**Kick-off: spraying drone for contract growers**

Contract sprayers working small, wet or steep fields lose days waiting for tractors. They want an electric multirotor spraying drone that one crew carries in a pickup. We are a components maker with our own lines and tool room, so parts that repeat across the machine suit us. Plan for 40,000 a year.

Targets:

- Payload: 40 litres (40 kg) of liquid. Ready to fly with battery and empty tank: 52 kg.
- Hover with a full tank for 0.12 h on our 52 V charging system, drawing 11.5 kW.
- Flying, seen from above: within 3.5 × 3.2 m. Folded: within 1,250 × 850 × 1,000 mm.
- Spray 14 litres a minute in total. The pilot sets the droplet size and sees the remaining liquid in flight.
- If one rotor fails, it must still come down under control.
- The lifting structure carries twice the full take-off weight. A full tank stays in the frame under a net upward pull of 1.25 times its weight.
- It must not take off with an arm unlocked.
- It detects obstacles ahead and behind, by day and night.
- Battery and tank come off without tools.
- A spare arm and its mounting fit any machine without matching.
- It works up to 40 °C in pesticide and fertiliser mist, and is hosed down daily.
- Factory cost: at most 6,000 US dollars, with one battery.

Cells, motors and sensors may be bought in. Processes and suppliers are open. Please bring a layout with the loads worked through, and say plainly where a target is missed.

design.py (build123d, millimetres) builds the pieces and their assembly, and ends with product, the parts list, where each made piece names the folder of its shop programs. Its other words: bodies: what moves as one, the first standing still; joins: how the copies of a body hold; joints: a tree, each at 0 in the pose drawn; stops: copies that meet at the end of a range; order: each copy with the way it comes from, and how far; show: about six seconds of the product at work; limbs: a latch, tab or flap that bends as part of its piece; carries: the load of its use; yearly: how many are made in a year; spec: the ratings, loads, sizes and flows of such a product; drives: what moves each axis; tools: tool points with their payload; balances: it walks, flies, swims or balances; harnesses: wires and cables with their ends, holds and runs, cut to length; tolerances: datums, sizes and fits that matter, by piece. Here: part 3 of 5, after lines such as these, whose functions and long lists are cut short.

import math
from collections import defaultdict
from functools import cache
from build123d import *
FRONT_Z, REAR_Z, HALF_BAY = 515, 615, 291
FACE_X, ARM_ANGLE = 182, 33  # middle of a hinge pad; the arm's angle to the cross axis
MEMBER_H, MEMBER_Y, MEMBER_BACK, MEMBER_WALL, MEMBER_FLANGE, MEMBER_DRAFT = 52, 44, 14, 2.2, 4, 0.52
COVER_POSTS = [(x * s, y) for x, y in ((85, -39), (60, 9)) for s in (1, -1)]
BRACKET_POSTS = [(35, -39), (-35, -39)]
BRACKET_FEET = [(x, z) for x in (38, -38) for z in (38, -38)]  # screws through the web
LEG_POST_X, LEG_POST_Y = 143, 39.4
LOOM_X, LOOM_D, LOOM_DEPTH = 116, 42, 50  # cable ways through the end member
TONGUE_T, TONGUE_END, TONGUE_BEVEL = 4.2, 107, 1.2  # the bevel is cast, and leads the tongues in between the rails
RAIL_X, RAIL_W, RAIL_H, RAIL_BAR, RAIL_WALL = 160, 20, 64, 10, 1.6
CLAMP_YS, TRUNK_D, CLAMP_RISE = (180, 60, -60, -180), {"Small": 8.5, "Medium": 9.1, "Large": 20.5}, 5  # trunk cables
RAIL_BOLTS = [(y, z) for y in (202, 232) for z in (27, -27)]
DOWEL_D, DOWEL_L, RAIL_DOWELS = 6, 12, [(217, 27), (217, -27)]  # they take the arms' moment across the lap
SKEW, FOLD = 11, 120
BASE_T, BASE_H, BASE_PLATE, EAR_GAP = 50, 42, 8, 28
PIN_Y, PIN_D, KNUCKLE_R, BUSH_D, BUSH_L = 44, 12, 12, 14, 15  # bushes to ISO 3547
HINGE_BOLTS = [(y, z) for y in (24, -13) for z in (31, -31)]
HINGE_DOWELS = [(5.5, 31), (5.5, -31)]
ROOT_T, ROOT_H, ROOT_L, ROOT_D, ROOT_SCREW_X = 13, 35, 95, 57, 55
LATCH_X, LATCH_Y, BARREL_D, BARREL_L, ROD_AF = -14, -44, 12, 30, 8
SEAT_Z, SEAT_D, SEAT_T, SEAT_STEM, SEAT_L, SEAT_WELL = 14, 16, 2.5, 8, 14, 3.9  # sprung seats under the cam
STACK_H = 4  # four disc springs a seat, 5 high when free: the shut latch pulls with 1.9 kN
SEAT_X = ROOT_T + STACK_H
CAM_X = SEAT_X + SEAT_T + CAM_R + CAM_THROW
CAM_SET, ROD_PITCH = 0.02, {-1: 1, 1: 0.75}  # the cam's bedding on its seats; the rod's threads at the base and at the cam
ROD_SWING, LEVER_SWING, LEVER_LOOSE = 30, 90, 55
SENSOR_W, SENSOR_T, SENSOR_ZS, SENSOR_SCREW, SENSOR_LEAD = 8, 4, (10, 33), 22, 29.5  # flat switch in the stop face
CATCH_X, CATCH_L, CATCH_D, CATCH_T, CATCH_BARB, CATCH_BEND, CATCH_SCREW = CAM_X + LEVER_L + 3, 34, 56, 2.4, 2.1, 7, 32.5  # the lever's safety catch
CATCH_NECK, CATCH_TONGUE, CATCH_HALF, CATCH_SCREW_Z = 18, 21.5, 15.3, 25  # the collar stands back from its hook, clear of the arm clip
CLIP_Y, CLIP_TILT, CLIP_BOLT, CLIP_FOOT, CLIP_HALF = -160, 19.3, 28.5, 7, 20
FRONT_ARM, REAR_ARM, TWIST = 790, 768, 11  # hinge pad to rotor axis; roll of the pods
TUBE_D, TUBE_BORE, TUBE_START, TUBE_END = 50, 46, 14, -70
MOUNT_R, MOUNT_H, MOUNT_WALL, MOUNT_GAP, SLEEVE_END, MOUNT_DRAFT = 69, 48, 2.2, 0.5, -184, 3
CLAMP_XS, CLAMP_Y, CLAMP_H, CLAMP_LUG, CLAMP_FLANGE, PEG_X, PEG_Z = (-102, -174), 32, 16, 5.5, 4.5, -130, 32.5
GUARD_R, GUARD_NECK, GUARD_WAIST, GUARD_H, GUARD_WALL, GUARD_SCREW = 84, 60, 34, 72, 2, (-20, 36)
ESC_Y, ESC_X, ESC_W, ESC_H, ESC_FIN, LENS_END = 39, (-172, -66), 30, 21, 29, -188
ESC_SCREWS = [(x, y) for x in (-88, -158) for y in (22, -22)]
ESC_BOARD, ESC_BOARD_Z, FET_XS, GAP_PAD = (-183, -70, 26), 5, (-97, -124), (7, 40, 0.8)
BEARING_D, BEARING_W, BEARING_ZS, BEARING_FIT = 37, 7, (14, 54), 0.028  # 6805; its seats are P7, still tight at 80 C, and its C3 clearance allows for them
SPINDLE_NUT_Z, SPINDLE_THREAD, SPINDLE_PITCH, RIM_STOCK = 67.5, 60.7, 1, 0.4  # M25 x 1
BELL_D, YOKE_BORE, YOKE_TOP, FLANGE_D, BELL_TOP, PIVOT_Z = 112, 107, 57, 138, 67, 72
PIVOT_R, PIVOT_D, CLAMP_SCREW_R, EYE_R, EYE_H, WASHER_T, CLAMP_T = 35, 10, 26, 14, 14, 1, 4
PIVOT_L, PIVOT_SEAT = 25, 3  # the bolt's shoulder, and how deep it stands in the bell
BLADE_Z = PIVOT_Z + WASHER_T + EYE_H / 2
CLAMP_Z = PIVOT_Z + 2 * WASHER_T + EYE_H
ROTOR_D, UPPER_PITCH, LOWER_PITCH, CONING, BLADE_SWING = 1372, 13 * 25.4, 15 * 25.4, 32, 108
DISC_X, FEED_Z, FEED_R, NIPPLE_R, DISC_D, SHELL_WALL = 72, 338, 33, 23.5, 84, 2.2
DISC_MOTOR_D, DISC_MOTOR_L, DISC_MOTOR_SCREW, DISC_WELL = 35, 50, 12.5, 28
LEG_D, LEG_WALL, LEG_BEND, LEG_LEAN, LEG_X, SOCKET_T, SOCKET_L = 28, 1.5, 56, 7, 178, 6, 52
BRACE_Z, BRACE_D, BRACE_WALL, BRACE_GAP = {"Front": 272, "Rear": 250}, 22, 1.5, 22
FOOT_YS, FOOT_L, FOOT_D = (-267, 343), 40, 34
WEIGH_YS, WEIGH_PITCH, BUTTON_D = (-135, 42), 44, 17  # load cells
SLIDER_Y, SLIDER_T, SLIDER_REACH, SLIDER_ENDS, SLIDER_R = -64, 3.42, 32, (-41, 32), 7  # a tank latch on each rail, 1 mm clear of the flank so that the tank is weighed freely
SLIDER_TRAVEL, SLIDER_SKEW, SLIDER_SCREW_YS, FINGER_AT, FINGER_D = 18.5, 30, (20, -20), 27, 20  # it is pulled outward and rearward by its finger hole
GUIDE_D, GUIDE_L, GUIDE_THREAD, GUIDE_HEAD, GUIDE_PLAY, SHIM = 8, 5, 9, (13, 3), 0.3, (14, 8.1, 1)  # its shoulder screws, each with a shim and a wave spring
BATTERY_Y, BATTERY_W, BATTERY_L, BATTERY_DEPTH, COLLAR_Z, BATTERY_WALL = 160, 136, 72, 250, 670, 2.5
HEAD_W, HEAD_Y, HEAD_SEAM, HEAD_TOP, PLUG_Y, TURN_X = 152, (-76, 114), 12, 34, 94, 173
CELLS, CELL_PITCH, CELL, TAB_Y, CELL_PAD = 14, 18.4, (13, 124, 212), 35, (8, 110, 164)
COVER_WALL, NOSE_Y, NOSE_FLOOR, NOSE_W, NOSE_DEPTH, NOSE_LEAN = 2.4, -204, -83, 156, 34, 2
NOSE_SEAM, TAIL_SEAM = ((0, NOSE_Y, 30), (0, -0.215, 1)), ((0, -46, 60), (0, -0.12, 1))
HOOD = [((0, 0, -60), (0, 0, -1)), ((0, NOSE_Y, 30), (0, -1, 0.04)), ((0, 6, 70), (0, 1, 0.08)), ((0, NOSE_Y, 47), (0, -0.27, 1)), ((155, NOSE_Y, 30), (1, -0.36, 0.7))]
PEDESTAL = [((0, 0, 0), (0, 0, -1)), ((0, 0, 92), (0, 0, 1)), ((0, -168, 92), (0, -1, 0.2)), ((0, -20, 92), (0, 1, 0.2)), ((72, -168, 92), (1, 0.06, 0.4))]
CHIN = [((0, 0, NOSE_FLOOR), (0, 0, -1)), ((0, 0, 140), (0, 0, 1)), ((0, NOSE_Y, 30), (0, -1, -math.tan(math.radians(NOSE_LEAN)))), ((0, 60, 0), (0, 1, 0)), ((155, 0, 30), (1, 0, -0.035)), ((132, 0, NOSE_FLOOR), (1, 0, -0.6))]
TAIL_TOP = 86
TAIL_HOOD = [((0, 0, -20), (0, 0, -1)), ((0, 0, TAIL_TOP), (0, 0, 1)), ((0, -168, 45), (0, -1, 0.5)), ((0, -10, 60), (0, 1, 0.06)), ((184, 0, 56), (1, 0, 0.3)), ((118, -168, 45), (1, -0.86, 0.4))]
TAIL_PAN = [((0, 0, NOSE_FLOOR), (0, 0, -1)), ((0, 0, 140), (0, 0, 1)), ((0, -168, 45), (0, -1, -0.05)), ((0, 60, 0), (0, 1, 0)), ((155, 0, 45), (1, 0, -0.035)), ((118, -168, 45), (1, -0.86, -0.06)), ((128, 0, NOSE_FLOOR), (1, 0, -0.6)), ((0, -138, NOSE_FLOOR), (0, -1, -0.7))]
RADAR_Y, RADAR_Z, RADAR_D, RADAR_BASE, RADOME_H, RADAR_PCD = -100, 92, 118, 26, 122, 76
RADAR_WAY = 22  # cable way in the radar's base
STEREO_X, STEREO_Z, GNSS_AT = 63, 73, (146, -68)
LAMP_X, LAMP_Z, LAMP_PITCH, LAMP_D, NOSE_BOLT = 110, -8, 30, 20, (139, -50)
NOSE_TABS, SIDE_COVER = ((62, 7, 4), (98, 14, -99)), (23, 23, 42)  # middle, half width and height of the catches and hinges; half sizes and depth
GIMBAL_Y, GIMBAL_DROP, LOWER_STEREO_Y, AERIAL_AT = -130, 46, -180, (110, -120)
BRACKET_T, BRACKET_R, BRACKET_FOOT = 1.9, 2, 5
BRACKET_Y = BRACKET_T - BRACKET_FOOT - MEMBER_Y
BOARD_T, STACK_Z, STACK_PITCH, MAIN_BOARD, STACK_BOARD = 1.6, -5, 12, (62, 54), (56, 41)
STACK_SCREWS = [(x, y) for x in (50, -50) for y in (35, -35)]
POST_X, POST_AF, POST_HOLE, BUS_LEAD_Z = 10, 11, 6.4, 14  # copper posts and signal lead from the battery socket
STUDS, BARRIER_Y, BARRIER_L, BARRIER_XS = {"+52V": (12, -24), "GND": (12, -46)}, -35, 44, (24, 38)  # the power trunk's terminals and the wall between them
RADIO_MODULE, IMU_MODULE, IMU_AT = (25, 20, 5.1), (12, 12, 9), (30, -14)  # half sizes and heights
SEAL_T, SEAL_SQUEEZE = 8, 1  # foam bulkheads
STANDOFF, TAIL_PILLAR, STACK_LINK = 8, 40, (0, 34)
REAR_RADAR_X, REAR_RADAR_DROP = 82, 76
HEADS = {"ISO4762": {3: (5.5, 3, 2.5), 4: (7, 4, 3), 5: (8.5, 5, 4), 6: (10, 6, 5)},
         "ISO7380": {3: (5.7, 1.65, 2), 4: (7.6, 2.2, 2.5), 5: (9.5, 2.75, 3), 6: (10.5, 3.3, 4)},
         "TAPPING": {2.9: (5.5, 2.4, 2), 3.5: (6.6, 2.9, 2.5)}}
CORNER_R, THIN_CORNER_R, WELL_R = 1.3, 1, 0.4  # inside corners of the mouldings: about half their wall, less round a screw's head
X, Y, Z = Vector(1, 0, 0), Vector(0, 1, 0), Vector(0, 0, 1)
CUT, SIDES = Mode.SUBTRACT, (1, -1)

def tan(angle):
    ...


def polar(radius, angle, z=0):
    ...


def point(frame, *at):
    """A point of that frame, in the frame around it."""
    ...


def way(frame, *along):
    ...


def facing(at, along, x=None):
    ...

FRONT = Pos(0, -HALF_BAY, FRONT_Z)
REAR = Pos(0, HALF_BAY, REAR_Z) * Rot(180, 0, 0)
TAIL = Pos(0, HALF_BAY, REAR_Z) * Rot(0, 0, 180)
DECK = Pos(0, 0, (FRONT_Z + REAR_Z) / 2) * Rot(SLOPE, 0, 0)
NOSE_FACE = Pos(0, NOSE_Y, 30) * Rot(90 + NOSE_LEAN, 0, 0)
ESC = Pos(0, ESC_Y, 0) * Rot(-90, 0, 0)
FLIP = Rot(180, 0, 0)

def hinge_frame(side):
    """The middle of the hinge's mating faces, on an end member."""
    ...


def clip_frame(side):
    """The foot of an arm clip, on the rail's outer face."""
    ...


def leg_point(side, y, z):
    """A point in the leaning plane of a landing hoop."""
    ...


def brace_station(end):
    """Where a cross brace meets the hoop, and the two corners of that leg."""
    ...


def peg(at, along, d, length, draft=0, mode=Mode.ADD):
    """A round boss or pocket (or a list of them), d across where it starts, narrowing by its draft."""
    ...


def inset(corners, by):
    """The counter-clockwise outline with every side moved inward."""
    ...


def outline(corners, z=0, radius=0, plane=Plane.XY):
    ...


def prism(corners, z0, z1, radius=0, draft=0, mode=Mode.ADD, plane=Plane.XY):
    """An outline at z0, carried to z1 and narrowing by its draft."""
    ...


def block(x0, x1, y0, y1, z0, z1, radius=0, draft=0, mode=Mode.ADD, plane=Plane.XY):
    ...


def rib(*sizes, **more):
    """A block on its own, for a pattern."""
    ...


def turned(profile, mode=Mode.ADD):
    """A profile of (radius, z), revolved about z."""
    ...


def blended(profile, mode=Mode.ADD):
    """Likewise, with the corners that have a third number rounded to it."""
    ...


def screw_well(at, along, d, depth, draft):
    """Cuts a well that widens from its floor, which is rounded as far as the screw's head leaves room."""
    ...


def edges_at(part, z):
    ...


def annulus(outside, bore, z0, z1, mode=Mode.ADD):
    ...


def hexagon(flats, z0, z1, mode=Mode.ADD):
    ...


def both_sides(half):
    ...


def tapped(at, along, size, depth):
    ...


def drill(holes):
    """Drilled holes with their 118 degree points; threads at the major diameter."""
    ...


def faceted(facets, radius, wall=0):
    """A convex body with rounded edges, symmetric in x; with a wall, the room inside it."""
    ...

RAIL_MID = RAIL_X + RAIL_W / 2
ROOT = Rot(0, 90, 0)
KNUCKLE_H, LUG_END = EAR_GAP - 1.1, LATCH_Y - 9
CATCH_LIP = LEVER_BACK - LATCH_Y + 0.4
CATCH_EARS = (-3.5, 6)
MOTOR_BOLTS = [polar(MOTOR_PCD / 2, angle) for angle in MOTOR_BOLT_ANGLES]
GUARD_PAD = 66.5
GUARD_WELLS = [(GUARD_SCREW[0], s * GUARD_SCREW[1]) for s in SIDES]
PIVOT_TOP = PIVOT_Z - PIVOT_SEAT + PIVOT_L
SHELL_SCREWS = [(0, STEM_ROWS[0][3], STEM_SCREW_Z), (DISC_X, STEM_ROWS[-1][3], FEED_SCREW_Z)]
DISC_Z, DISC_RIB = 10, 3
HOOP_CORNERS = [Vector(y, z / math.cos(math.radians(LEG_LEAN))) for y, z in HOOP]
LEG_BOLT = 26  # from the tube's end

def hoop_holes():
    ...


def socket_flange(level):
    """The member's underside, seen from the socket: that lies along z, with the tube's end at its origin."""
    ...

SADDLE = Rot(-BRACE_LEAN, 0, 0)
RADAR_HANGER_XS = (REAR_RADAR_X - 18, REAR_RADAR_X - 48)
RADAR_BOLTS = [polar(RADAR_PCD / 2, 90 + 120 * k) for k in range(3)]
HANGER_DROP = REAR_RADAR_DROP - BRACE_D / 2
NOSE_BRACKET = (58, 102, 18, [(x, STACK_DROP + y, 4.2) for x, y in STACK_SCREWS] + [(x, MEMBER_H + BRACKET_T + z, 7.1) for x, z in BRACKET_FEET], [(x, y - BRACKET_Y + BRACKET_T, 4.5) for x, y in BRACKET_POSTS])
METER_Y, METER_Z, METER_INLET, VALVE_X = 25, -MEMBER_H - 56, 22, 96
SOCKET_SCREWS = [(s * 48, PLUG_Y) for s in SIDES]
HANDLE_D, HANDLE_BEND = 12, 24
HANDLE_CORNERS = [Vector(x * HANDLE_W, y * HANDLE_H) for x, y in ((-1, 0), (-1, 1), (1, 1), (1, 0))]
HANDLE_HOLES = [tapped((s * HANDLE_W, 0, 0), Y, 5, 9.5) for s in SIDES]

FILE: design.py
def make_battery_handle():
    with BuildPart() as handle:
        with BuildLine() as path:
            FilletPolyline(*HANDLE_CORNERS, radius=HANDLE_BEND)
        with BuildSketch(Plane(HANDLE_CORNERS[0], z_dir=Y)):
            Circle(HANDLE_D / 2)
        sweep(path=path.wire())
        drill(HANDLE_HOLES)
    return handle.part


@cache
def make_battery_latch():
    """A turn button on a pillar; its bar swings over the battery's ear."""
    with BuildPart() as latch:
        block(-18, 12, -7, 7, HEAD_SEAM, HEAD_SEAM + 3.5, radius=5, draft=3)
        peg((0, 0, HEAD_SEAM), -Z, 10.4, HEAD_SEAM, 1)
        block(-16, -6, -1.2, 1.2, HEAD_SEAM + 3.5, HEAD_SEAM + 11, draft=2)
        peg((0, 0, HEAD_SEAM + 3.5), -Z, 4.3, 16, -0.6, CUT)
    return latch.part


def make_cell():
    with BuildPart() as cell:
        block(-CELL[0] / 2, CELL[0] / 2, -CELL[1] / 2, CELL[1] / 2, 0, CELL[2], radius=3)
        for side in SIDES:
            block(-3, 3, side * TAB_Y - 20, side * TAB_Y + 20, CELL[2], CELL[2] + 5)
    return cell.part


def make_cell_pad():
    """Squeezed by a third between the pouches, it carries them sideways and takes up their swelling."""
    with BuildPart() as pad:
        block(-CELL_PAD[1] / 2, CELL_PAD[1] / 2, -CELL_PAD[2] / 2, CELL_PAD[2] / 2, 0, CELL_PAD[0], radius=8)
    return pad.part


LINK = (CELL_PITCH + 8, 40, 1.52)


def make_cell_link():
    with BuildPart() as link:
        block(-LINK[0] / 2, LINK[0] / 2, -LINK[1] / 2, LINK[1] / 2, 0, LINK[2], radius=3)
    return link.part


def make_battery_plug():
    """Blade plug with the pack's fuse, shunt, solid-state switch and precharge; it stands off centre, so the pack goes in one way only."""
    with BuildPart() as plug:
        block(-42, 42, -15, 15, BATTERY_WALL, 28, radius=3)
        block(-35.8, 35.8, -10.8, 10.8, BATTERY_WALL, -22, radius=3)
        chamfer(plug.edges().group_by(Axis.Z)[0], 2)
    return plug.part


SOCKET_BACK = 15
POST_L = HALF_BAY - BRACKET_Y + STANDOFF + TAIL_PILLAR - BATTERY_Y - PLUG_Y - SOCKET_BACK
POST_HOLES = [tapped((0, 0, 0), Z, 6, 12), tapped((0, 0, POST_L), -Z, 6, 12)]
SOCKET_STUDS = [Vector(s * POST_X, SOCKET_BACK, REAR_Z - COLLAR_Z) for s in SIDES]


def make_battery_socket():
    with BuildPart() as socket:
        block(-55, 55, -15, SOCKET_BACK, -3, -12, radius=4)
        block(-41, 41, -15, SOCKET_BACK, -12, -70, radius=3)
        block(-36, 36, -11, 11, -3, -23, radius=3, mode=CUT)
        peg(SOCKET_STUDS, Y, 6, 7)
        for x, _ in SOCKET_SCREWS:
            peg((x, 0, -3), -Z, 4, 9, mode=CUT)
    return socket.part


def make_bus_post():
    """105 mm2 of copper, screwed onto the socket's stud and bolted to the power board; coated but for its ends."""
    with BuildPart() as post:
        hexagon(POST_AF, 0, POST_L)
        drill(POST_HOLES)
    return post.part


@cache
def make_lug_barrier():
    """Stands between the trunk's plus and minus lugs, and keeps them from turning toward each other."""
    with BuildPart() as barrier:
        block(1, BARRIER_L, -1.3, 1.3, 0, 27, draft=0.6)
        peg([(x, 0, 0) for x in BARRIER_XS], Z, 6.4, 11, 1)
        peg([(x, 0, 0) for x in BARRIER_XS], Z, 2.4, 9, 0.6, CUT)
    return barrier.part


# ---------------------------------------------------------------- nose and tail

HOOD_SCREWS = [(*at, 4) for at in COVER_POSTS[:2]] + [(s * LEG_POST_X, -LEG_POST_Y, 5) for s in SIDES]
HINGE_NOTCH = [(166.5, -51.6), (166.5, -74), (200, -96)]  # the ledges pass the hinges here, and a skirt in the hood shuts the corner
SKIRT = [(164.1, -51.6), (164.1, -75.3), (198.7, -98), *HINGE_NOTCH[::-1]]
STEREO_FACE, STEREO_SCREWS = -178, [(s * 40, -150) for s in SIDES]
STEREO_PINS = [((s * STEREO_X, -166, STEREO_Z), -Y, 15) for s in SIDES]


@cache
def hood_body(wall):
    with BuildPart() as body:
        add(faceted(HOOD, 8, wall))
        add(faceted(PEDESTAL, 7, wall))
        fillet(body.edges(Select.NEW), 2 + wall)
    return body.part


@cache
def tail_hood_body(wall):
    return faceted(TAIL_HOOD, 8, wall)


def hood_shell(body, seam):
    """A cover above its seam, with screw wells that reach down to the end member."""
    rim = Plane(seam[0], z_dir=seam[1])
    with BuildPart() as wells:
        for x, y, size in HOOD_SCREWS:
            peg((x, y, MEMBER_H), Z, 2 * size + 4, 60, -1)
        add(body(COVER_WALL / 2), mode=Mode.INTERSECT)
    with BuildPart() as skirts:
        prism(SKIRT, 90, 45, draft=0.6)
        mirror(about=Plane.YZ)
    with BuildPart() as room:
        add(body(COVER_WALL))
        split(bisect_by=rim.offset(-2))
        add(skirts.part, mode=CUT)
        fillet(room.edges(Select.NEW).filter_by(lambda e: rim.to_local_coords(e @ 0.5).Z > -1.9), THIN_CORNER_R)
    with BuildPart() as hood:
        add(body(0))
        split(bisect_by=rim)
        add(room.part, mode=CUT)
        add(wells.part)
        fillet(hood.edges(Select.NEW), CORNER_R)
        for x, y, size in HOOD_SCREWS:
            screw_well((x, y, MEMBER_H + COVER_WALL), Z, 2 * size + 0.4, 60, 1)
            peg((x, y, MEMBER_H), Z, size + 0.5, COVER_WALL, mode=CUT)
    return hood.part


@cache
def make_front_shell():
    with BuildPart() as brows:
        for side in SIDES:
            peg((side * STEREO_X, STEREO_FACE, STEREO_Z), Y, 22, 14)
            prism([(side * STEREO_X + x, z) for x, z in both_sides([(12, 48), (11, STEREO_Z)])], -STEREO_FACE, -STEREO_FACE - 14, plane=Plane.XZ)
        split(bisect_by=Plane((0, STEREO_FACE, 47), z_dir=(0, 1, -0.04)))
        add(hood_body(COVER_WALL / 2), mode=CUT)
    with BuildPart() as shell:
        add(hood_shell(hood_body, NOSE_SEAM))
        add(brows.part)
        for at, along, d in STEREO_PINS:
            peg(at, along, d, 14, -1, CUT)
        for at in STEREO_SCREWS:
            peg((*at, RADAR_Z - 1), -Z, 6.4, 9, 1)
            fillet(edges_at(shell, RADAR_Z - COVER_WALL).sort_by_distance((*at, RADAR_Z))[0], THIN_CORNER_R)
            peg((*at, RADAR_Z - 10), Z, 2.3, 8, mode=CUT)
        peg([(side * 64, -45, RADAR_Z) for side in SIDES], -Z, 4, 1, 10, CUT)
        for p, d in [(p, 4.5) for p in RADAR_BOLTS] + [(Vector(), 22)]:
            peg(p + Vector(0, RADAR_Y, RADAR_Z), -Z, d, COVER_WALL, mode=CUT)
    return shell.part


@cache
def make_upper_tail_cover():
    with BuildPart() as cover:
        add(hood_shell(tail_hood_body, TAIL_SEAM))
        for side in SIDES:
            peg((side * GNSS_AT[0], GNSS_AT[1], TAIL_TOP), -Z, 12.4, COVER_WALL, mode=CUT)
    return cover.part


def pan_shell(facets, seam, posts, back, hood, ledge):
    """A tub below its seam, with ledges under the wider hood; its floor runs on under the end member, to which hollow posts rise."""
    with BuildPart() as ledges:
        extrude(section(hood, Plane(seam[0], z_dir=seam[1]), mode=Mode.PRIVATE), COVER_WALL, dir=-Z)
        split(bisect_by=Plane(Y * ledge, z_dir=Y))
        for side in SIDES:
            prism([(side * x, y) for x, y in [(HINGE_NOTCH[0][0], 20), *HINGE_NOTCH[1:], (220, 20)]][::side], 0, 100, mode=CUT)
    with BuildPart() as pan:
        add([faceted(facets, 9), ledges.part])
        add(faceted(facets, 9, COVER_WALL), mode=CUT)
        split(bisect_by=Plane(seam[0], z_dir=seam[1]), keep=Keep.BOTTOM)
        prism([(back, NOSE_FLOOR - 1), (99, NOSE_FLOOR - 1), (99, 150), (-MEMBER_Y - 7, 150), (-MEMBER_Y - 4, NOSE_FLOOR + 12), (back - 1, NOSE_FLOOR + 6)], -200, 200, mode=CUT, plane=Plane.YZ)
        under = pan.edges().filter_by(lambda e: all(Plane(Vector(seam[0]) - Z * COVER_WALL, z_dir=seam[1]).contains(e @ t, 1e-3) for t in (0, 1)))
        fillet([min(under, key=lambda e: (e.center() - (side * NOSE_W, (ledge - MEMBER_Y) / 2, MEMBER_H)).length) for side in SIDES], CORNER_R)
        for at in posts:
            peg((*at, -MEMBER_H), -Z, 12, -MEMBER_H - NOSE_FLOOR - 1, -1.5)
            fillet(pan.edges(Select.NEW), CORNER_R)
            screw_well((*at, -MEMBER_H - COVER_WALL), -Z, 8.4, 40, 1.5)
            peg((*at, -MEMBER_H), -Z, 4.5, COVER_WALL, mode=CUT)
    return pan.part


CHIN_SCREWS = [(s * 24, GIMBAL_Y) for s in SIDES] + [(s * 56, LOWER_STEREO_Y) for s in SIDES]
CHIN_PINS = [(point(NOSE_FACE, s * NOSE_BOLT[0], NOSE_BOLT[1], -COVER_WALL / 2) + Y * 3, -Y, 6) for s in SIDES]
CHIN_WINDOW = both_sides([(112, -70), (126, -46), (133, 60)])  # behind the nose cover; its sides lean 4 degrees


@cache
def make_chin():
    with BuildPart() as chin:
        add(pan_shell(CHIN, NOSE_SEAM, COVER_POSTS, 22, hood_body(0), NOSE_Y + 12))
        prism(CHIN_WINDOW, -NOSE_Y - 12, -NOSE_Y + 5, radius=8, mode=CUT, plane=Plane.XZ)
        for at, along, d in CHIN_PINS:
            peg(at, along, d, 6, mode=CUT)
        leads = [((0, GIMBAL_Y), 14), ((0, LOWER_STEREO_Y), 14), *(((s * AERIAL_AT[0], AERIAL_AT[1]), 8.4) for s in SIDES)]
        for at, d in leads + [(at, 3.4) for at in CHIN_SCREWS]:
            peg((*at, NOSE_FLOOR), Z, d, COVER_WALL, mode=CUT)
    return chin.part


@cache
def make_lower_tail_cover():
    with BuildPart() as cover:
        add(pan_shell(TAIL_PAN, TAIL_SEAM, COVER_POSTS[:2], -28, tail_hood_body(0), -118))
        peg([(side * 30, -128, NOSE_FLOOR) for side in SIDES], Z, 2.5, COVER_WALL, mode=CUT)  # weep holes
    return cover.part


SEAL_WAYS = {"Nose": {"left trunk": (110, 20), "right trunk": (-112, 9.2)},
             "Tail": {"left trunk": (-110, 20), "right trunk": (112, 8.7), "rear radar": (-61, 3.2), "pumps": (60, 6.5), "meter": (0, 4.5)}}


def seal_way(bay, name, y=-MEMBER_Y - SEAL_T / 2):
    x, d = SEAL_WAYS[bay][name]
    return Vector(x, y, NOSE_FLOOR + COVER_WALL + d / 2 + 0.3)


@cache
def seal_outline(bay):
    """The inside of tub and hood, a little large, seen from outside; cables lie in its notches."""
    member, frame, pan, hood, (at, normal) = (FRONT, FRONT, CHIN, hood_body, NOSE_SEAM) if bay == "Nose" else (REAR, TAIL, TAIL_PAN, tail_hood_body, TAIL_SEAM)
    plane, wall = Plane.XZ.offset(MEMBER_Y + SEAL_T / 2), COVER_WALL - SEAL_SQUEEZE
    seam = at[2] - normal[1] * (plane.origin.Y - at[1])
    lower, upper = (plane.to_local_coords(section(body, plane)) for body in (faceted(pan, 9, wall), hood(wall)))
    with BuildSketch() as sketch:
        for half, side in ((lower, Align.MAX), (upper, Align.MIN)):
            with BuildSketch():
                add(half)
                with Locations((0, seam)):
                    Rectangle(500, 200, align=(Align.CENTER, side), mode=Mode.INTERSECT)
        with Locations((0, MEMBER_H + BRACKET_T)):
            Rectangle(2 * NOSE_BRACKET[0], NOSE_BRACKET[1], align=(Align.CENTER, Align.MAX), mode=CUT)
        with GridLocations(2 * LOOM_X, 0, 2, 1):
            Circle(LOOM_D / 2 + 2.5, mode=CUT)
        for name, (x, d) in SEAL_WAYS[bay].items():
            with Locations((x, seal_way(bay, name).Z - d)):
                SlotCenterToCenter(2 * d, d, rotation=90, mode=CUT)
        for lead in (point(frame.inverse() * member * hinge_frame(side), 0, LATCH_Y, SENSOR_LEAD) for side in SIDES):
            with Locations((math.copysign(158, lead.X), lead.Z)):
                SlotOverall(32, 3, mode=CUT)
    return sketch.sketch

def make_bay_seal(bay):
    """Stuck to the end member's web; it shuts the back of the bay against spray."""
    with BuildPart() as seal:
        extrude(seal_outline(bay), SEAL_T, dir=Z)
    return seal.part


def side_cover_body(wall):
    w, h, depth = (size - wall for size in SIDE_COVER)
    with BuildPart() as body:
        block(-w, w, -h, h, 0, depth, radius=10 - wall, draft=3)
        fillet(body.edges().group_by(Axis.Z)[-1], 7 - wall)
    return body.part


@cache
def make_side_cover():
    with BuildPart() as cover:
        add(side_cover_body(0))
        add(side_cover_body(COVER_WALL), mode=CUT)
    return cover.part


NOSE_OUTLINE = both_sides([(132, -113), (NOSE_W - 3, -80), (NOSE_W, 4), (NOSE_W - 12, 18)])
LAMPS = [(s * LAMP_X + t * LAMP_PITCH / 2, LAMP_Z - 4) for s in SIDES for t in SIDES]
LAMP_BOARD, LAMP_BOARD_Z, LAMP_SCREWS = (26, 15), NOSE_DEPTH - 16, [(0, 10), (0, -10)]


@cache
def nose_body(wall):
    with BuildPart() as body:
        levels = ((0, wall), (NOSE_DEPTH - 9 - 0.4 * wall, wall + 1), (NOSE_DEPTH - wall, 0.5 * wall + 8))
        loft([outline(inset(NOSE_OUTLINE, by), z, 14 - by) for z, by in levels], ruled=True)
        if wall:
            fillet([edge for z, _ in levels[1:] for edge in edges_at(body, z)], CORNER_R)
        for x, half, y in ((side * x, half, y) for x, half, y in NOSE_TABS for side in SIDES):
            block(x - half + wall, x + half - wall, y - 16.5 + wall, y + 16.5 - wall, 0, 18 - wall, radius=3.5 - wall, draft=2)
    return body.part


@cache
def make_nose_cover():
    with BuildPart() as cover:
        add(nose_body(0))
        add(nose_body(COVER_WALL), mode=CUT)
        for side in SIDES:
            at = (side * NOSE_BOLT[0], NOSE_BOLT[1])
            peg((*at, 0), Z, 12, NOSE_DEPTH - 1, -1)
            peg((*at, COVER_WALL), Z, 8.4, NOSE_DEPTH, -1, CUT)
            peg((*at, 0), Z, 4.8, COVER_WALL, mode=CUT)
            for x, y in LAMP_SCREWS:
                post = (side * LAMP_X + x, LAMPS[0][1] + y, LAMP_BOARD_Z + BOARD_T)
                peg(post, Z, 5.6, 13, -1)
                peg(post, Z, 2.3, 11, mode=CUT)
        for at in LAMPS:
            peg((*at, NOSE_DEPTH), -Z, LAMP_D + 0.1, COVER_WALL, mode=CUT)
    return cover.part


@cache
def make_lamp_bezel():
    with BuildPart() as bezel:
        block(-33, 33, -17, 17, 0, 2.4, radius=14, draft=15)
        with GridLocations(LAMP_PITCH, 0, 2, 1):
            Hole(LAMP_D / 2 + 0.05)
    return bezel.part


def make_lamp_lens():
    with BuildPart() as lens:
        turned([(0, -10), (4, -10), (LAMP_D / 2, -3), (LAMP_D / 2, 2.4), (6, 3.6), (0, 4)])
    return lens.part


@cache
def make_radar_base():
    r = RADAR_D / 2
    with BuildPart() as base:
        blended([(RADAR_WAY / 2, 0), (r - 2, 0), (r - 0.6, 1.5), (r, RADAR_BASE), (r - 3.4, RADAR_BASE), (r - 3.5, RADAR_BASE + 5), (r - 4.7, RADAR_BASE + 5),
                 (r - 5, 3, 1.5), (RADAR_WAY / 2, 3)])
        for p in RADAR_BOLTS:
            peg(p, Z, 4.5, 3, mode=CUT)
    return base.part


def radome_body(wall):
    with BuildPart() as body:
        peg((0, 0, 0), Z, RADAR_D - 2.4 - 2 * wall, RADOME_H - wall, 1.8)
        fillet(body.edges().sort_by(Axis.Z)[-1], 6 - wall)
    return body.part


@cache
def make_radome():
    with BuildPart() as radome:
        add(radome_body(0))
        add(radome_body(2.1), mode=CUT)
    return radome.part


def make_radar_unit():
    with BuildPart() as unit:
        annulus(92, 0, 3, 28)
        block(-44, 44, -9, 9, 28, 136, radius=3)
        for p in RADAR_BOLTS:
            peg(p + Z * 3, Z, 4, 12, mode=CUT)
    return unit.part


def make_upper_stereo():
    with BuildPart() as bar:
        block(-72, 72, -165, -156, STEREO_Z - 8, STEREO_Z + 8, radius=2)
        block(-48, 48, -158, -144, RADAR_Z - 12, RADAR_Z - 10, radius=2)
        for side in SIDES:
            peg((side * STEREO_X, -165, STEREO_Z), -Y, 14.4, 10)
            peg((side * STEREO_X, -175, STEREO_Z), Y, 10, 1.5, 45, CUT)
        for at in STEREO_SCREWS:
            peg((*at, RADAR_Z - 12), Z, 3.2, 2, mode=CUT)
    return bar.part


def make_lower_stereo():
    with BuildPart() as bar:
        block(-72, 72, -26, 0, -14, 40, radius=12, plane=Plane.XZ)
        block(-80, 80, -45, -18, -0.6, 1, mode=CUT)
        for side in SIDES:
            peg((side * 40, -40, -13), Y, 16, 2, 45, CUT)
            peg((side * 56, 0, 0), -Z, 3, 8, mode=CUT)
    return bar.part


def make_gimbal_yoke():
    with BuildPart() as yoke:
        block(-38, 38, -16, 16, 0, -GIMBAL_DROP - 22, radius=5)
        block(-24, 30, -20, 20, -10, -80, mode=CUT)
        peg((-32, 0, -GIMBAL_DROP), X, 8.1, 67, mode=CUT)
        for side in SIDES:
            peg((side * 24, 0, 0), -Z, 3, 8, mode=CUT)
    return yoke.part


def make_pilot_camera():
    with BuildPart() as camera:
        peg((-23.9, 0, 0), X, 42, 53.8)
        fillet(camera.edges().filter_by(GeomType.CIRCLE), 8)
        peg((-31.9, 0, 0), X, 8, 66.8)
        peg((3, 0, 0), -Y, 30, 27)
        peg((3, -27, 0), Y, 22, 3, 45, CUT)
    return camera.part


def make_antenna(d, length, stud):
    """A capped rod on a threaded stud."""
    with BuildPart() as antenna:
        peg((0, 0, 0), Z, d, length, 1.2)
        fillet(antenna.edges().sort_by(Axis.Z)[-1], 3)
        peg((0, 0, 0), -Z, stud, 10)
    return antenna.part


# ---------------------------------------------------------------- standard parts

def make_screw(standard, d, length):
    head, height, key = HEADS[standard][d]
    crown = [(head / 2, height * 0.9), (head * 0.45, height)] if standard == "ISO4762" else [(head / 2, height * 0.2), (head * 0.4, height * 0.65), (head * 0.23, height)]
    with BuildPart() as screw:
        turned([(0, -length), (d * 0.38, -length), (d / 2, d * 0.12 - length), (d / 2, 0), (head / 2, 0), *crown, (0, height)])
        hexagon(key, height, height * 0.45, CUT)
    return screw.part


def make_blade_bolt():
    """ISO 7379 shoulder screw, 10 x 25, M8."""
    r = PIVOT_D / 2 - 0.015
    with BuildPart() as bolt:
        turned([(0, -PIVOT_L - 13), (4, -PIVOT_L - 13), (4, -PIVOT_L), (r, -PIVOT_L), (r, 0), (8, 0), (8, 6.3), (7.3, 7), (0, 7)])
        hexagon(5, 7, 3, CUT)
    return bolt.part


def make_guide_screw():
    """Low-head shoulder screw, 8 x 5, M6."""
    r, (head, height) = GUIDE_D / 2 - 0.015, GUIDE_HEAD
    with BuildPart() as screw:
        turned([(0, -GUIDE_L - GUIDE_THREAD), (3, -GUIDE_L - GUIDE_THREAD), (3, -GUIDE_L), (r, -GUIDE_L), (r, 0), (head / 2, 0), (head / 2, height - 0.5), (head / 2 - 0.5, height), (0, height)])
        hexagon(4, height, 0.5, CUT)
    return screw.part


def make_dowel():
    with BuildPart() as dowel:
        peg((0, 0, 0), Z, DOWEL_D, DOWEL_L)
        chamfer(dowel.edges().filter_by(GeomType.CIRCLE), 0.6)
    return dowel.part


def make_nut(d, flats, height, collar=0):
    with BuildPart() as nut:
        hexagon(flats, 0, height)
        if collar:
            peg((0, 0, height), Z, flats * 0.94, collar, 20)
        Hole(d / 2)
    return nut.part


def make_flanged(flange, flange_t, d, length, bore):
    """A flange on z = 0 with its shank toward -z: bushes, inserts, vents, buttons and probes."""
    with BuildPart() as part:
        turned([(bore / 2, -length), (d / 2, -length), (d / 2, 0), (flange / 2, 0), (flange / 2, flange_t), (bore / 2, flange_t)])
    return part.part


def make_insert(d, length):
    with BuildPart() as insert:
        annulus(d + 1, d, -length, 0)
    return insert.part


def make_board_pillar(length):
    with BuildPart() as pillar:
        hexagon(5.5, -length, 0)
        peg((0, 0, -length), -Z, 3, 6)
        peg((0, 0, 0), -Z, 3, 7, mode=CUT)
    return pillar.part


def make_cable_clamp(d):
    with BuildPart() as clamp:
        block(-6, 6, -16, 5, 0, -2, radius=2)
        block(-3, 3, -5, 5, -2, -CLAMP_RISE)
        peg((0, -5, -CLAMP_RISE - d / 2), Y, d + 3.2, 10)
        peg((0, -5, -CLAMP_RISE - d / 2), Y, d, 10, mode=CUT)
        peg((0, -10, 0), -Z, 4.4, 2, mode=CUT)
    return clamp.part


def make_slab(half_x, half_y, height):
    return rib(-half_x, half_x, -half_y, half_y, 0, height)


def make_o_ring(bore, cord):
    with BuildPart() as ring:
        Torus((bore + cord) / 2, cord / 2)
    return ring.part


# ---------------------------------------------------------------- copies, joints and order of assembly

PLACES, BODIES, FASTENERS = defaultdict(list), defaultdict(list, frame=[]), {}
JOINS, JOINTS, STOPS, DRIVES, ORDER = [], [], [], [], []


def put(piece, at, body="frame"):
    """Places a copy and gives its name."""
    PLACES[piece].append(at)
    BODIES[body].append(f"{piece}-{len(PLACES[piece])}")
    return BODIES[body][-1]


def screws(kind, frame, spots, up, body="frame"):
    standard, size = kind.split()
    name = {"ISO4762": "Cap screw", "ISO7380": "Button screw", "TAPPING": "Tapping screw"}[standard] + " " + size
    FASTENERS[name] = kind
    return [put(name, frame * facing(at, up), body) for at in spots]


def step(copies, frame, along, travel):
    return {"put": [copies] if isinstance(copies, str) else copies, "from": way(frame, along), "travel": travel}


def group(name, steps, frame, along, travel):
    return [{"group": name, "steps": steps}, step("@" + name, frame, along, travel)]


def hinge(name, on, frame, at, axis, **more):
    JOINTS.append({"name": name, "type": "hinge", "on": on, "moves": name, "at": point(frame, at), "axis": way(frame, axis), **more})


WORLD, ORIGIN = Pos(), Vector()
rails = [put("Side rail", DECK * Pos(s * RAIL_MID, 0, 0)) for s in SIDES]
members = [put("End member", at) for at in (FRONT, REAR)]
ORDER.append({"put": members[:1]})
ORDER += [step(rail, WORLD, X * side, 80) | {"from": way(DECK, Y)} for rail, side in zip(rails, SIDES)]
ORDER.append(step(members[1], DECK, Y, 100))
for side in SIDES:
    spots = [(side * (RAIL_X - TONGUE_T), end * y, z) for end in SIDES for y, z in RAIL_BOLTS]
    dowels = [put("Dowel", DECK * facing((side * (RAIL_X - TONGUE_T - 0.6), end * y, z), X * side)) for end in SIDES for y, z in RAIL_DOWELS]
    JOINS += [[dowel, rails[side < 0], "press"] for dowel in dowels]
    # The frame is bolted up square in a jig; then the dowel holes are reamed through tongue and rail together.
    ORDER += [step(screws("ISO7380 M6x20", DECK, spots, X * -side), WORLD, X * -side, 25), step(dowels, WORLD, X * -side, 15)]


def landing_gear():
    steps, bolts, ends = {1: [], -1: []}, [], defaultdict(list)
    for side in SIDES:
        plane = facing(leg_point(side, 0, 0), (1, 0, side * tan(LEG_LEAN)), Y)
        hoop = put("Landing hoop", plane)
        feet = [put("Foot", plane * facing((y - FOOT_L / 2, HOOP_CORNERS[3].Y), X)) for y in FOOT_YS]
        sleeves = [put("Leg sleeve", plane * facing((*h["at"][:2], side * (LEG_D / 2 - 0.16)), Z * -side)) for h in hoop_holes()[2:]]
        JOINS.extend([[foot, hoop, "glue"] for foot in feet] + [[sleeve, hoop, "press"] for sleeve in sleeves])
        steps[side] += [{"put": [hoop]}, {"put": feet, "along": hoop}, step(sleeves, plane, Z * side, 35)]
        for name, end in (("Front", HOOP_CORNERS[0]), ("Rear", HOOP_CORNERS[-1])):
            at = plane * facing(end, Y, Z * side)
            flange = at * socket_flange(FRONT_Z if name == "Front" else REAR_Z)
            steps[side] += [step(put(name + " leg socket", at), at, Z, 60), step(screws("ISO7380 M5x45", at, [(17.65, 0, -LEG_BOLT)], X), at, X, 50),
                            step(put("Lock nut M5", at * facing((-17.65, 0, -LEG_BOLT), -X)), at, -X, 15)]
            bolts += screws("ISO4762 M5x12", flange, [(LEG_POST_X, s * LEG_POST_Y, -SOCKET_T) for s in SIDES], -Z)
    order = [{"group": "left hoop", "steps": steps[1]}, {"put": ["@left hoop"]}]
    for name in ("Front", "Rear"):
        y, upper, lower = brace_station(name)
        brace = put(name + " brace", Pos(0, y, BRACE_Z[name]))
        inner = [{"put": [brace]}]
        for x in RADAR_HANGER_XS if name == "Rear" else ():
            sleeve = put("Brace sleeve", Pos(x, y, BRACE_Z[name] - BRACE_D / 2))
            JOINS.append([sleeve, brace, "press"])
            inner.append(step(sleeve, WORLD, Z, 30))
        for side in SIDES:
            up = leg_point(side, *upper) - leg_point(side, *lower)
            inward = up.cross(X * -side).cross(up)
            at = facing(leg_point(side, y, BRACE_Z[name]), inward, up.cross(inward))
            end = put("Brace end", at * SADDLE.inverse())
            JOINS.append([end, brace, "glue"])
            inner.append(step(end, WORLD, X * side, 40))
            ends[side].append(step(screws("ISO7380 M5x35", at, [(0, 0, -LEG_D / 2)], -Z), at, -Z, 40))
        order += group(name + " brace", inner, WORLD, -X, 30)
    order += group("right hoop", steps[-1], WORLD, -X, 40) + ends[1] + ends[-1]
    return group("landing gear", order, WORLD, -Z, 140) + [step(bolts, WORLD, -Z, 20)]


ORDER += landing_gear()

# Arms: end member, side, length, sense of the upper rotor, and the angles at which the upper and lower blades stand
ARMS = {"front left": (FRONT, 1, FRONT_ARM, -1, (32, 9)), "front right": (FRONT, -1, FRONT_ARM, 1, (-45, -47)),
        "rear left": (REAR, 1, REAR_ARM, 1, (-35, 11)), "rear right": (REAR, -1, REAR_ARM, -1, (12, 86))}
PODS, HINGES, COPIES, STOWED, UNHOOKED, UNLATCHED, LIMBS, LATER = {}, {}, {}, {}, {}, {}, [], []
STOW = {"front upper": 22, "front lower": 24, "rear upper": 10, "rear lower": 72}  # folded blades point at the hinge, turned this far out while the arms fold


def pod_frame(member, side, length):
    along = way(member * hinge_frame(side), X)
    return facing(point(member, side * FACE_X, 0, 0) + along * length, Z, along) * Rot(-side * math.copysign(TWIST, along.Y), 0, 0)


def hinge_base(arm, at):
    base, rod_body, lever_body = put("Hinge base", at), arm + " latch rod", arm + " latch lever"
    sensor = put("Arm sensor", at)
    dowels = [put("Dowel", at * facing((-BASE_T - DOWEL_L / 2, y, z), X)) for y, z in HINGE_DOWELS]
    JOINS.extend([dowel, members["rear" in arm], "press"] for dowel in dowels)
    cam = at * Pos(CAM_X - CAM_SET, LATCH_Y, 0)
    barrel, rod = put("Latch barrel", at * Pos(LATCH_X, LATCH_Y, 0), rod_body), put("Latch rod", at * facing(((CAM_X + LATCH_X) / 2, LATCH_Y), X, Z), rod_body)
    lever = put("Latch lever", cam, lever_body)
    COPIES[arm, "base"], COPIES[arm, "rod"], COPIES[arm, "lever"], COPIES[arm, "sensor"] = base, rod, lever, sensor
    bolts = screws("ISO4762 M6x16", at, [(BASE_PLATE - BASE_T, y, z) for y, z in HINGE_BOLTS], X)
    steps = [step(dowels, at, X, 10), step(base, at, X, 30), step(bolts, at, X, 70), step(barrel, at, Z, 70), step(rod, at, X, 25), step(sensor, at, X, 15),
             step(screws("ISO7380 M3x6", at, [(-SENSOR_T / 2, LATCH_Y, SENSOR_SCREW)], X), at, X, 15)]
    return steps, group(lever_body, [{"put": [lever]}, step(put("Cam barrel", cam, rod_body), at, Z, 40)], at, X, 20)


def latch_fittings(arm, at, tube):
    """The cam's two sprung seats in the arm root, and the catch on the tube."""
    frames = [at * facing((SEAT_X, LATCH_Y, s * SEAT_Z), X) for s in SIDES]
    stacks, seats = [put("Disc spring stack", f * Pos(0, 0, -STACK_H), arm) for f in frames], [put("Cam seat", f, arm) for f in frames]
    collar = at * facing(X * CATCH_X, X, -Y)
    side = 1 if way(collar, Y).Z < 0 else -1
    catch = put("Lever catch " + "AB"[side < 0], collar, arm)
    COPIES[arm, "seats"] = seats
    JOINS.append([catch, tube, "clamp"])
    LIMBS.append({"name": arm + " catch", "of": catch, "box": [[CATCH_D / 2 + 0.5, -8, -6], [CATCH_LIP + 11, 8, 1]],
                  "at": point(collar, CATCH_D / 2 + 0.5, 0, -CATCH_T / 2), "axis": way(collar, -Y), "range": [0, CATCH_BEND]})
    seat_steps = [step(stacks, at, X, 10), step(seats, at, X, 20), step(screws("ISO7380 M5x6", at, [(SEAT_X - SEAT_L, LATCH_Y, s * SEAT_Z) for s in SIDES], -X, arm), at, -X, 15)]
    return seat_steps, [step(catch, at, X, 580), step(screws("TAPPING 2.9x9.5", collar, [(CATCH_EARS[0], side * CATCH_SCREW, CATCH_SCREW_Z)], -X, arm), collar, -X, 15)]


def motor(arm, rotor, half, angle):
    """Builds one motor on its half of the mount; gives the steps and the frame of its bell."""
    at = half * Pos(0, 0, MOUNT_H)
    turning = at * Rot(0, 0, angle)
    base, spindle, stator = (put(piece, at, arm) for piece in ("Motor base", "Motor spindle", "Stator"))
    bell, magnets = put("Motor bell", turning, rotor), put("Magnet ring", turning, rotor)
    bearings = [[put("Bearing inner ring", at * Pos(0, 0, z), arm), put("Bearing outer ring", at * Pos(0, 0, z), rotor)] for z in BEARING_ZS]
    between = at * Pos(0, 0, BEARING_ZS[0] + BEARING_W)
    spacer, mount = put("Inner spacer", between, arm), put("Motor mount", half, arm)
    nut = put("Spindle nut", at * Pos(0, 0, SPINDLE_NUT_Z), arm)
    JOINS.extend([[spindle, base, "press"], [stator, base, "glue"], [magnets, bell, "glue"]])
    JOINS.extend([ring, seat, "press"] for pair in bearings for ring, seat in zip(pair, (spindle, bell)))
    hinge(rotor, arm, at, ORIGIN, Z)
    DRIVES.append({"joint": rotor, "by": [stator, magnets], "rated": 12, "peak": 19, "speed": 15000})
    COPIES[rotor, "bell"], COPIES[rotor, "mount"], COPIES[rotor, "stator"], COPIES[rotor, "base"] = bell, mount, stator, base
    spinning = [{"put": [bell]}, step(magnets, at, -Z, 50), step(bearings[0], at, -Z, 15), step(spacer, at, Z, 60), step(bearings[1], at, Z, 25)]
    return [{"put": [base]}, step(spindle, at, -Z, 70), step(stator, at, Z, 60), *group(rotor + " bell", spinning, at, Z, 60),
            step(nut, at, Z, 15), step(mount, at, -Z, 20),
            step(screws("ISO4762 M5x12", at, [p - Z * 3.2 for p in MOTOR_BOLTS], -Z, arm), at, -Z, 60)], turning


def controller(arm, rotor, half):
    at = half * ESC
    lid, case, board = put("Controller lid", at, arm), put("Controller case", at, arm), put("Controller board", at * Pos(0, 0, ESC_BOARD_Z), arm)
    lens = put("Red lens" if "front" in arm else "Green lens", at, arm)
    pads = [put("Thermal pad", at * Pos(x, 0, ESC_BOARD_Z + BOARD_T), arm) for x in FET_XS]
    JOINS.extend([[lens, lid, "glue"], *([pad, case, "glue"] for pad in pads)])
    COPIES[rotor, "board"], COPIES[rotor, "case"] = board, case
    closing = group(rotor + " controller", [{"put": [case]}, step(pads, at, -Z, 12), step(board, at, -Z, 20), step(lid, at, -Z, 10), step(lens, at, Z, 35)], at, Z, 45)
    return closing + [step(screws("ISO4762 M3x30", at, [(*p, ESC_H) for p in ESC_SCREWS], Z, arm), at, Z, 40)]


def blades(arm, rotor, turning, level, hand):
    clamp, bell = put("Blade clamp", turning, rotor), COPIES[rotor, "bell"]
    under, over, pair, bushes, bolts = [], [], [], [], []
    for k in (1, 2):
        pivot, body = turning * Rot(0, 0, 180 * (k - 1)) * Pos(PIVOT_R, 0, 0), f"{rotor} blade {k}"
        under.append(put("Blade washer", pivot * Pos(0, 0, PIVOT_Z), rotor))
        over.append(put("Blade spring washer", pivot * Pos(0, 0, CLAMP_Z - WASHER_T), rotor))
        pair.append(put(f"{level.title()} blade {'CCW' if hand > 0 else 'CW'}", pivot * Pos(0, 0, BLADE_Z) * (FLIP if level == "lower" else WORLD), body))
        bushes.append(put("Blade bush", pivot * Pos(0, 0, PIVOT_Z + WASHER_T), body))
        JOINS.append([bushes[-1], pair[-1], "glue"])
        bolts.append(put("Blade bolt", pivot * Pos(0, 0, PIVOT_TOP), rotor))
        hinge(body, rotor, pivot, Z * BLADE_Z, Z, range=[-BLADE_SWING, BLADE_SWING], holds_by=[over[-1], pair[-1]])
    steps = [step(under, turning, Z, 10), step(pair, turning, Z, 30), step(bushes, turning, Z, 20), step(over, turning, Z, 10), step(clamp, turning, Z, 90),
             step(bolts, turning, Z, 40), step(screws("ISO4762 M5x35", turning, [(0, s * CLAMP_SCREW_R, CLAMP_Z + CLAMP_T) for s in SIDES], Z, rotor), turning, Z, 40)]
    if level == "upper" or "front" in arm:
        cap = put("Hub cap", turning * Pos(0, 0, CLAMP_Z + CLAMP_T + 3), rotor)
        JOINS.append([cap, clamp, "press"])
        steps.append(step(cap, turning, Z, 15))
    return steps


def atomizer_frame(arm):
    lower = PODS[arm] * FLIP * Pos(0, 0, MOUNT_H)
    inward = way(lower.inverse(), X * -ARMS[arm][1])
    return lower * Rot(0, 0, math.degrees(math.atan2(inward.Y, inward.X)))


def atomizer(arm):
    at, body = atomizer_frame(arm), arm.replace("rear", "atomizer")
    feed = at * Pos(DISC_X, 0, FEED_Z)
    plate, case, shaft = put("Feed plate", feed, arm), put("Disc motor", feed * Pos(0, 0, -2.5), arm), put("Disc motor shaft", feed, body)
    disc, ring = put("Spray disc", feed * Pos(0, 0, DISC_Z), body), put("Disc ring", feed * Pos(0, 0, DISC_Z - DISC_RIB), body)
    JOINS.append([ring, disc, "weld"])  # ultrasonic
    COPIES[arm, "feed"], COPIES[arm, "disc motor"] = plate, case
    hinge(body, arm, feed, ORIGIN, Z)
    DRIVES.append({"joint": body, "by": [case, shaft], "rated": 0.3, "peak": 0.55, "speed": 72000})
    head = [{"put": [plate]}, step([case, shaft], feed, -Z, 45), step(screws("ISO7380 M3x8", feed, [(0, s * DISC_MOTOR_SCREW, 0) for s in SIDES], Z, arm), feed, Z, 25),
            *group(body + " disc", [{"put": [disc]}, step(ring, feed, -Z, 10)], feed, Z, 25), step(put("Lock nut M4", feed * Pos(0, 0, DISC_Z + 2), body), feed, Z, 12)]
    steps = []
    for side in SIDES:
        shell = put("Atomizer shell " + "AB"[side < 0], at, arm)
        (x0, y0, z0), (x1, y1, z1) = SHELL_SCREWS
        steps += [step(shell, at, Y * side, 45), step(screws("ISO7380 M3x6", at, [(x0, side * (y0 + 0.5), z0)], Y * side, arm), at, Y * side, 12)]
        steps += group(body, head, at, -Y, 45) if side > 0 else []
        steps.append(step(screws("ISO7380 M3x8", at, [(x1, side * (y1 + 0.5), z1)], Y * side, arm), at, Y * side, 15))
    return steps

for arm, (member, side, length, hand, angles) in ARMS.items():
    at, pod = HINGES.setdefault(arm, member * hinge_frame(side)), PODS.setdefault(arm, pod_frame(member, side, length))
    base_steps, lever_steps = hinge_base(arm, at)
    root, tube = put("Arm root", at * ROOT, arm), put("Rear arm tube" if "rear" in arm else arm.capitalize() + " arm tube", pod, arm)
    COPIES[arm, "root"], COPIES[arm, "tube"] = root, tube
    bung = COPIES[arm, "bung"] = put("Tube bung", pod * facing(X * TUBE_END, X, Y), arm)
    grommet = COPIES[arm, "grommet"] = put("Loom grommet", member * facing((side * LOOM_X, -MEMBER_Y, 0), -Y))
    JOINS += [[tube, root, "glue"], [bung, tube, "press"], [grommet, members["rear" in arm], "press"]]
    base_steps.append(step(grommet, member, -Y, 15))
    seat_steps, catch_steps = latch_fittings(arm, at, tube)
    root_steps, steps = [{"put": [root]}, step(tube, at, X, 90), *seat_steps], [*catch_steps, step(bung, at, X, 15)]
    for s in SIDES:
        bush = put("Hinge bush", at * facing((0, PIN_Y, s * KNUCKLE_H), Z * s), arm)
        JOINS.append([bush, root, "press"])
        root_steps += [step(bush, at, Z * s, 30), step(screws("ISO7380 M5x6", at, [(ROOT_SCREW_X, 0, s * 29.5)], Z * s, arm), at, Z * s, 15)]
    stowed, outward, controllers = {}, side if "front" in arm else -side, []
    for level, half, sense, angle in (("upper", pod, 1, angles[0]), ("lower", pod * FLIP, -1, -angles[1])):
        rotor = f"{arm} {level} rotor"
        motor_steps, turning = motor(arm, rotor, half, angle)
        if level == "lower" and "rear" in arm:
            stem = atomizer_frame(arm)
            motor_steps += [step(put("Atomizer stem", stem, arm), stem, Z, 100), step(put("Stem nut", stem * Pos(0, 0, -13.5), arm), stem, -Z, 50)]
        steps += group(rotor + " motor", motor_steps, half, Z, 40)
        steps.append(step(screws("ISO7380 M5x10", half, [(PEG_X, 0, PEG_Z)], Z, arm), half, Z, 12))
        JOINS.append([COPIES[rotor, "mount"], tube, "clamp"])
        controllers += controller(arm, rotor, half)
        cheek = half * Rot(-90, 0, 0)
        LATER += [step(put("Motor guard", cheek, arm), cheek, Z, 90), step(screws("ISO4762 M4x10", cheek, [(*p, GUARD_PAD + GUARD_WALL) for p in GUARD_WELLS], Z, arm), cheek, Z, 30)]
        LATER += blades(arm, rotor, turning, level, hand * sense)
        stowed |= {rotor: 90 + sense * outward * STOW[f"{arm.split()[0]} {level}"] - angle, rotor + " blade 1": 87, rotor + " blade 2": -87}
    for half in (pod, pod * FLIP):
        steps.append(step(screws("ISO4762 M5x30", half, [(x, CLAMP_Y, CLAMP_H) for x in CLAMP_XS], Z, arm), half, Z, 45))
    up = Z * math.copysign(1, way(at, Z).Z)
    pin = at * facing(Y * PIN_Y - up * (BASE_H - 0.2), up)
    ORDER += base_steps + [{"group": arm + " arm", "steps": root_steps}, step(f"@{arm} arm", at, X, 60), step(put("Hinge pin", pin), pin, Z, 95),
                           step(put("Pin washer", pin * Pos(0, 0, -1.8)), pin, -Z, 10), step(screws("ISO7380 M6x12", pin, [(0, 0, -1.8)], -Z), pin, -Z, 15)]
    ORDER += lever_steps + steps + controllers
    base, rod, lever, seats, rod_body, lever_body = *(COPIES[arm, k] for k in ("base", "rod", "lever", "seats")), arm + " latch rod", arm + " latch lever"
    STOWED |= stowed | {lever_body: LEVER_LOOSE + ROD_SWING}
    UNLATCHED |= {lever_body: LEVER_LOOSE, rod_body: ROD_SWING}
    UNHOOKED[arm + " catch"] = CATCH_BEND
    hinge(rod_body, "frame", at, (LATCH_X, LATCH_Y), -Z, range=[0, ROD_SWING], after={arm + " catch": CATCH_BEND, lever_body: LEVER_LOOSE}, holds_by=[lever, seats[0]])
    hinge(lever_body, rod_body, at, (CAM_X - CAM_SET, LATCH_Y), -Z, range=[0, LEVER_SWING], after={arm + " catch": CATCH_BEND}, holds_by=[lever, seats[1]])
    hinge(arm, "frame", at, Y * PIN_Y, Z, range=[0, FOLD], holds_by=[lever, seats[0]])
    JOINTS.insert(0, JOINTS.pop())
    STOPS += [{"joint": arm, "at": 0, "between": [root, base]}, {"joint": arm, "at": FOLD, "between": [root, base]}, {"joint": rod_body, "at": ROD_SWING, "between": [rod, base]},
              {"joint": lever_body, "at": 0, "between": [lever, root]}, {"joint": lever_body, "at": LEVER_SWING, "between": [lever, rod]}]
for fold in JOINTS[:len(ARMS)]:  # on each side the front arm folds first, into its clip; the rear arm's weight keeps it on its stop
    fold["after"] = UNHOOKED | STOWED | UNLATCHED | ({fold["name"].replace("rear", "front"): FOLD} if "rear" in fold["name"] else {})
ORDER += LATER + atomizer("rear left") + atomizer("rear right")

# Arm clips, cable clamps, load cells, tank latches, flow meter and valves
for side in SIDES:
    at = clip_frame(side)
    clip, nuts = put("Arm clip", at), [put("Lock nut M5", at * facing((CLIP_FOOT, s * CLIP_BOLT), X, Z)) for s in SIDES]
    ORDER += [step(clip, at, X, 20), step(screws("ISO7380 M5x35", at, [(-RAIL_W, s * CLIP_BOLT) for s in SIDES], -X), at, -X, 35), {"put": nuts, "path": [way(at, X * 8.4), way(at, Z * 40)]}]
CLAMPS = {1: ["Large"] * 4, -1: ["Small", "Small", "Medium", "Medium"]}
for side in SIDES:
    spots = [Vector(side * RAIL_MID, y, -RAIL_H / 2) for y in CLAMP_YS]
    COPIES[side, "clamps"] = [put(size + " cable clamp", DECK * Pos(at)) for size, at in zip(CLAMPS[side], spots)]
    ORDER += [step(COPIES[side, "clamps"], DECK, -Z, 20), step(screws("ISO7380 M4x10", DECK, [at - Vector(0, 10, 2) for at in spots], -Z), DECK, -Z, 40)]
load_cells = []
for y, name in zip(WEIGH_YS, ("Front", "Rear")):
    for side in SIDES:
        at = DECK * Pos(side * RAIL_MID, y, RAIL_H / 2)
        load_cells.append(put(name + " load cell", at))
        ORDER += [step(load_cells[-1], at, Z, 20), step(screws("ISO4762 M4x12", at, [(0, s * WEIGH_PITCH / 2, 4) for s in SIDES], Z), at, Z, 35)]
DRAWN_BACK = {}
for side, name in zip(SIDES, ("left", "right")):
    at, body = DECK * Pos(side * RAIL_MID, SLIDER_Y, RAIL_H / 2), name + " tank latch"
    lying = at if side > 0 else at * Pos(0, 0, SLIDER_T) * Rot(0, 180, 0)
    latch, opening = put("Tank latch", lying, body), way(lying, polar(1, SLIDER_SKEW))
    shims = [put("Tank latch shim", at * Pos(0, y, SLIDER_T)) for y in SLIDER_SCREW_YS]
    springs = [put("Tank latch spring", at * Pos(0, y, SLIDER_T + SHIM[2])) for y in SLIDER_SCREW_YS]
    guides = [put("Tank latch screw", at * Pos(0, y, GUIDE_L)) for y in SLIDER_SCREW_YS]
    ORDER += [step(part, at, Z, 20) for part in (latch, shims, springs, guides)]
    JOINTS.append({"name": body, "type": "slide", "on": "frame", "moves": body, "at": at.position, "axis": opening, "range": [0, SLIDER_TRAVEL], "holds_by": [shims[0], latch]})
    STOPS += [{"joint": body, "at": end, "between": [latch, guides[0]]} for end in (0, SLIDER_TRAVEL)]
    DRAWN_BACK[latch] = opening * SLIDER_TRAVEL
meter = put("Flow meter", TAIL)
valves = [put("Spray valve", TAIL * facing((-side * 42, METER_Y, METER_Z), Z, X * -side)) for side in SIDES]
ORDER += [step(meter, TAIL, -Z, 20), step(screws("ISO4762 M4x12", TAIL, [(*at, -MEMBER_H - 4) for at in COVER_POSTS[2:]], -Z), TAIL, -Z, 15)]
ORDER += [step(valve, WORLD, X * side, 12) for valve, side in zip(valves, SIDES)]


def board_stack(name, end, bracket, grommet, boards):
    """The bay's seals, then boards on a bracket, each with the pillars under it; their parts face outward. The outer board's steps come apart."""
    bay, web, member = name.split()[0].title(), end * facing(Y * -MEMBER_Y, -Y, X), members[end is TAIL]
    seal, grommet = put(bay + " seal", web), put(grommet, web)
    bracket = put(bracket, end * facing((0, BRACKET_Y - BRACKET_T, MEMBER_H + BRACKET_T), Y, X))
    frame, below = end * facing((0, BRACKET_Y - STANDOFF, STACK_Z), -Y, X), None
    standoffs = [put("Clinch standoff", frame * Pos(x, y, -STANDOFF)) for x, y in STACK_SCREWS]
    feet = [put("Bracket foot", web * facing((*at, BRACKET_FOOT), -Z)) for at in BRACKET_FEET]
    JOINS.extend([[seal, member, "glue"], [grommet, member, "press"], *([standoff, bracket, "press"] for standoff in standoffs + feet)])
    steps = [{"put": [bracket]}, step(standoffs, frame, -Z, 20), step(feet, frame, Z, 12)]
    for piece, pillar, height in boards:
        frame = BOARDS[piece] = frame * Pos(0, 0, height)
        if pillar:
            steps.append(step([put(pillar, frame * Pos(x, y, 0)) for x, y in STACK_SCREWS], frame, Z, 20))
        if below:
            header = put("Stacking header", frame * Pos(*STACK_LINK, 0))
            JOINS.append([header, below, "solder"])
            steps.append(step(header, frame, Z, 20))
        below = put(piece, frame)
        if piece == "Radio board":  # its module lies under it and sheds its heat into the bracket
            pad = put("Radio gap pad", frame * Pos(0, 0, BRACKET_T - STANDOFF))
            JOINS.append([pad, bracket, "glue"])
            steps.append(step(pad, frame, Z, 12))
        if piece in MODULES:
            module, place, side = MODULES[piece]
            JOINS.append([put(module, frame * Pos(place)), below, "solder"])
            steps += group(piece.lower(), [{"put": [below]}, step(JOINS[-1][0], frame, side, 10)], frame, Z, 30)
        else:
            steps.append(step(below, frame, Z, 30))
        frame = frame * Pos(0, 0, BOARD_T)
    wall = frame * Pos(0, BARRIER_Y, 0) * Rot(0, 0, 180 * (end is TAIL))
    outer = group(piece.lower(), [{"put": [below]}, step(put("Lug barrier", wall), frame, Z, 20),
                                  step(screws("TAPPING 2.9x9.5", wall, [(x, 0, -BOARD_T) for x in BARRIER_XS], -Z), frame, -Z, 15)], frame, Z, 30)
    return [step(grommet, end, -Y, 15), step(seal, end, -Y, 15), *group(name, steps[:-1], end, -Y, 60),
            step(screws("ISO7380 M4x10", web, [(*at, -MEMBER_WALL) for at in BRACKET_FEET], -Z), end, Y, 70),
            step(screws("ISO7380 M4x10", end, [(*p, MEMBER_H + BRACKET_T) for p in BRACKET_POSTS], Z), end, Z, 15)], outer + [step(screws("ISO7380 M3x6", frame, STACK_SCREWS, Z), frame, Z, 30)]


BOARDS, MODULES = {}, {"Radio board": ("Radio module", (0, 0, -RADIO_MODULE[2]), -Z), "Avionics board": ("Inertial module", (*IMU_AT, BOARD_T), Z)}
nose_steps, distribution_steps = board_stack("nose boards", FRONT, "Nose bracket", "Blind grommet", [("Radio board", None, 0), *((name + " board", "Board pillar", STACK_PITCH) for name in ("Avionics", "Spray", "Distribution"))])
tail_steps, power_steps = board_stack("tail bracket", TAIL, "Board bracket", "Post grommet", [("Power board", "Long board pillar", TAIL_PILLAR)])
ORDER += nose_steps + distribution_steps + tail_steps


def radar(name, at, wall):
    base, unit, dome = put("Radar base", at), put("Radar unit", at), put("Radome", at * Pos(0, 0, RADAR_BASE))
    JOINS.append([dome, base, "glue"])
    COPIES[name] = unit
    return group(name, [{"put": [base]}, step(unit, at, Z, 35), step(dome, at, Z, 120)], at, Z, 20) + [
        step(screws("ISO7380 M4x12", at, [p - Z * wall for p in RADAR_BOLTS], -Z), at, -Z, 18)]


def antennas(piece, nut, frames):
    rods = [put(piece, at) for at in frames]
    return [step(rods, frames[0], Z, 15), step([put(nut, at * facing((0, 0, -COVER_WALL), -Z)) for at in frames], frames[0], -Z, 12)]


def cover_screws(end, posts):
    above = [c for x, y, size in HOOD_SCREWS for c in screws(f"ISO7380 M{size}x{2 * size + 2}", end, [(x, y, MEMBER_H + COVER_WALL)], Z)]
    return [step(screws("ISO7380 M4x10", end, [(*at, -MEMBER_H - COVER_WALL) for at in posts], -Z), end, -Z, 45), step(above, end, Z, 50)]


# Rear radar, hanging from the rear brace
HANGER = facing((REAR_RADAR_X + BRACKET_T, brace_station("Rear")[0], BRACE_Z["Rear"] - BRACE_D / 2), -X, Y)
REAR_RADAR, FRONT_RADAR = HANGER * Pos(0, HANGER_DROP, BRACKET_T), FRONT * Pos(0, RADAR_Y, RADAR_Z)
hanger_spots = [Vector(x, HANGER.position.Y, BRACE_Z["Rear"]) for x in RADAR_HANGER_XS]
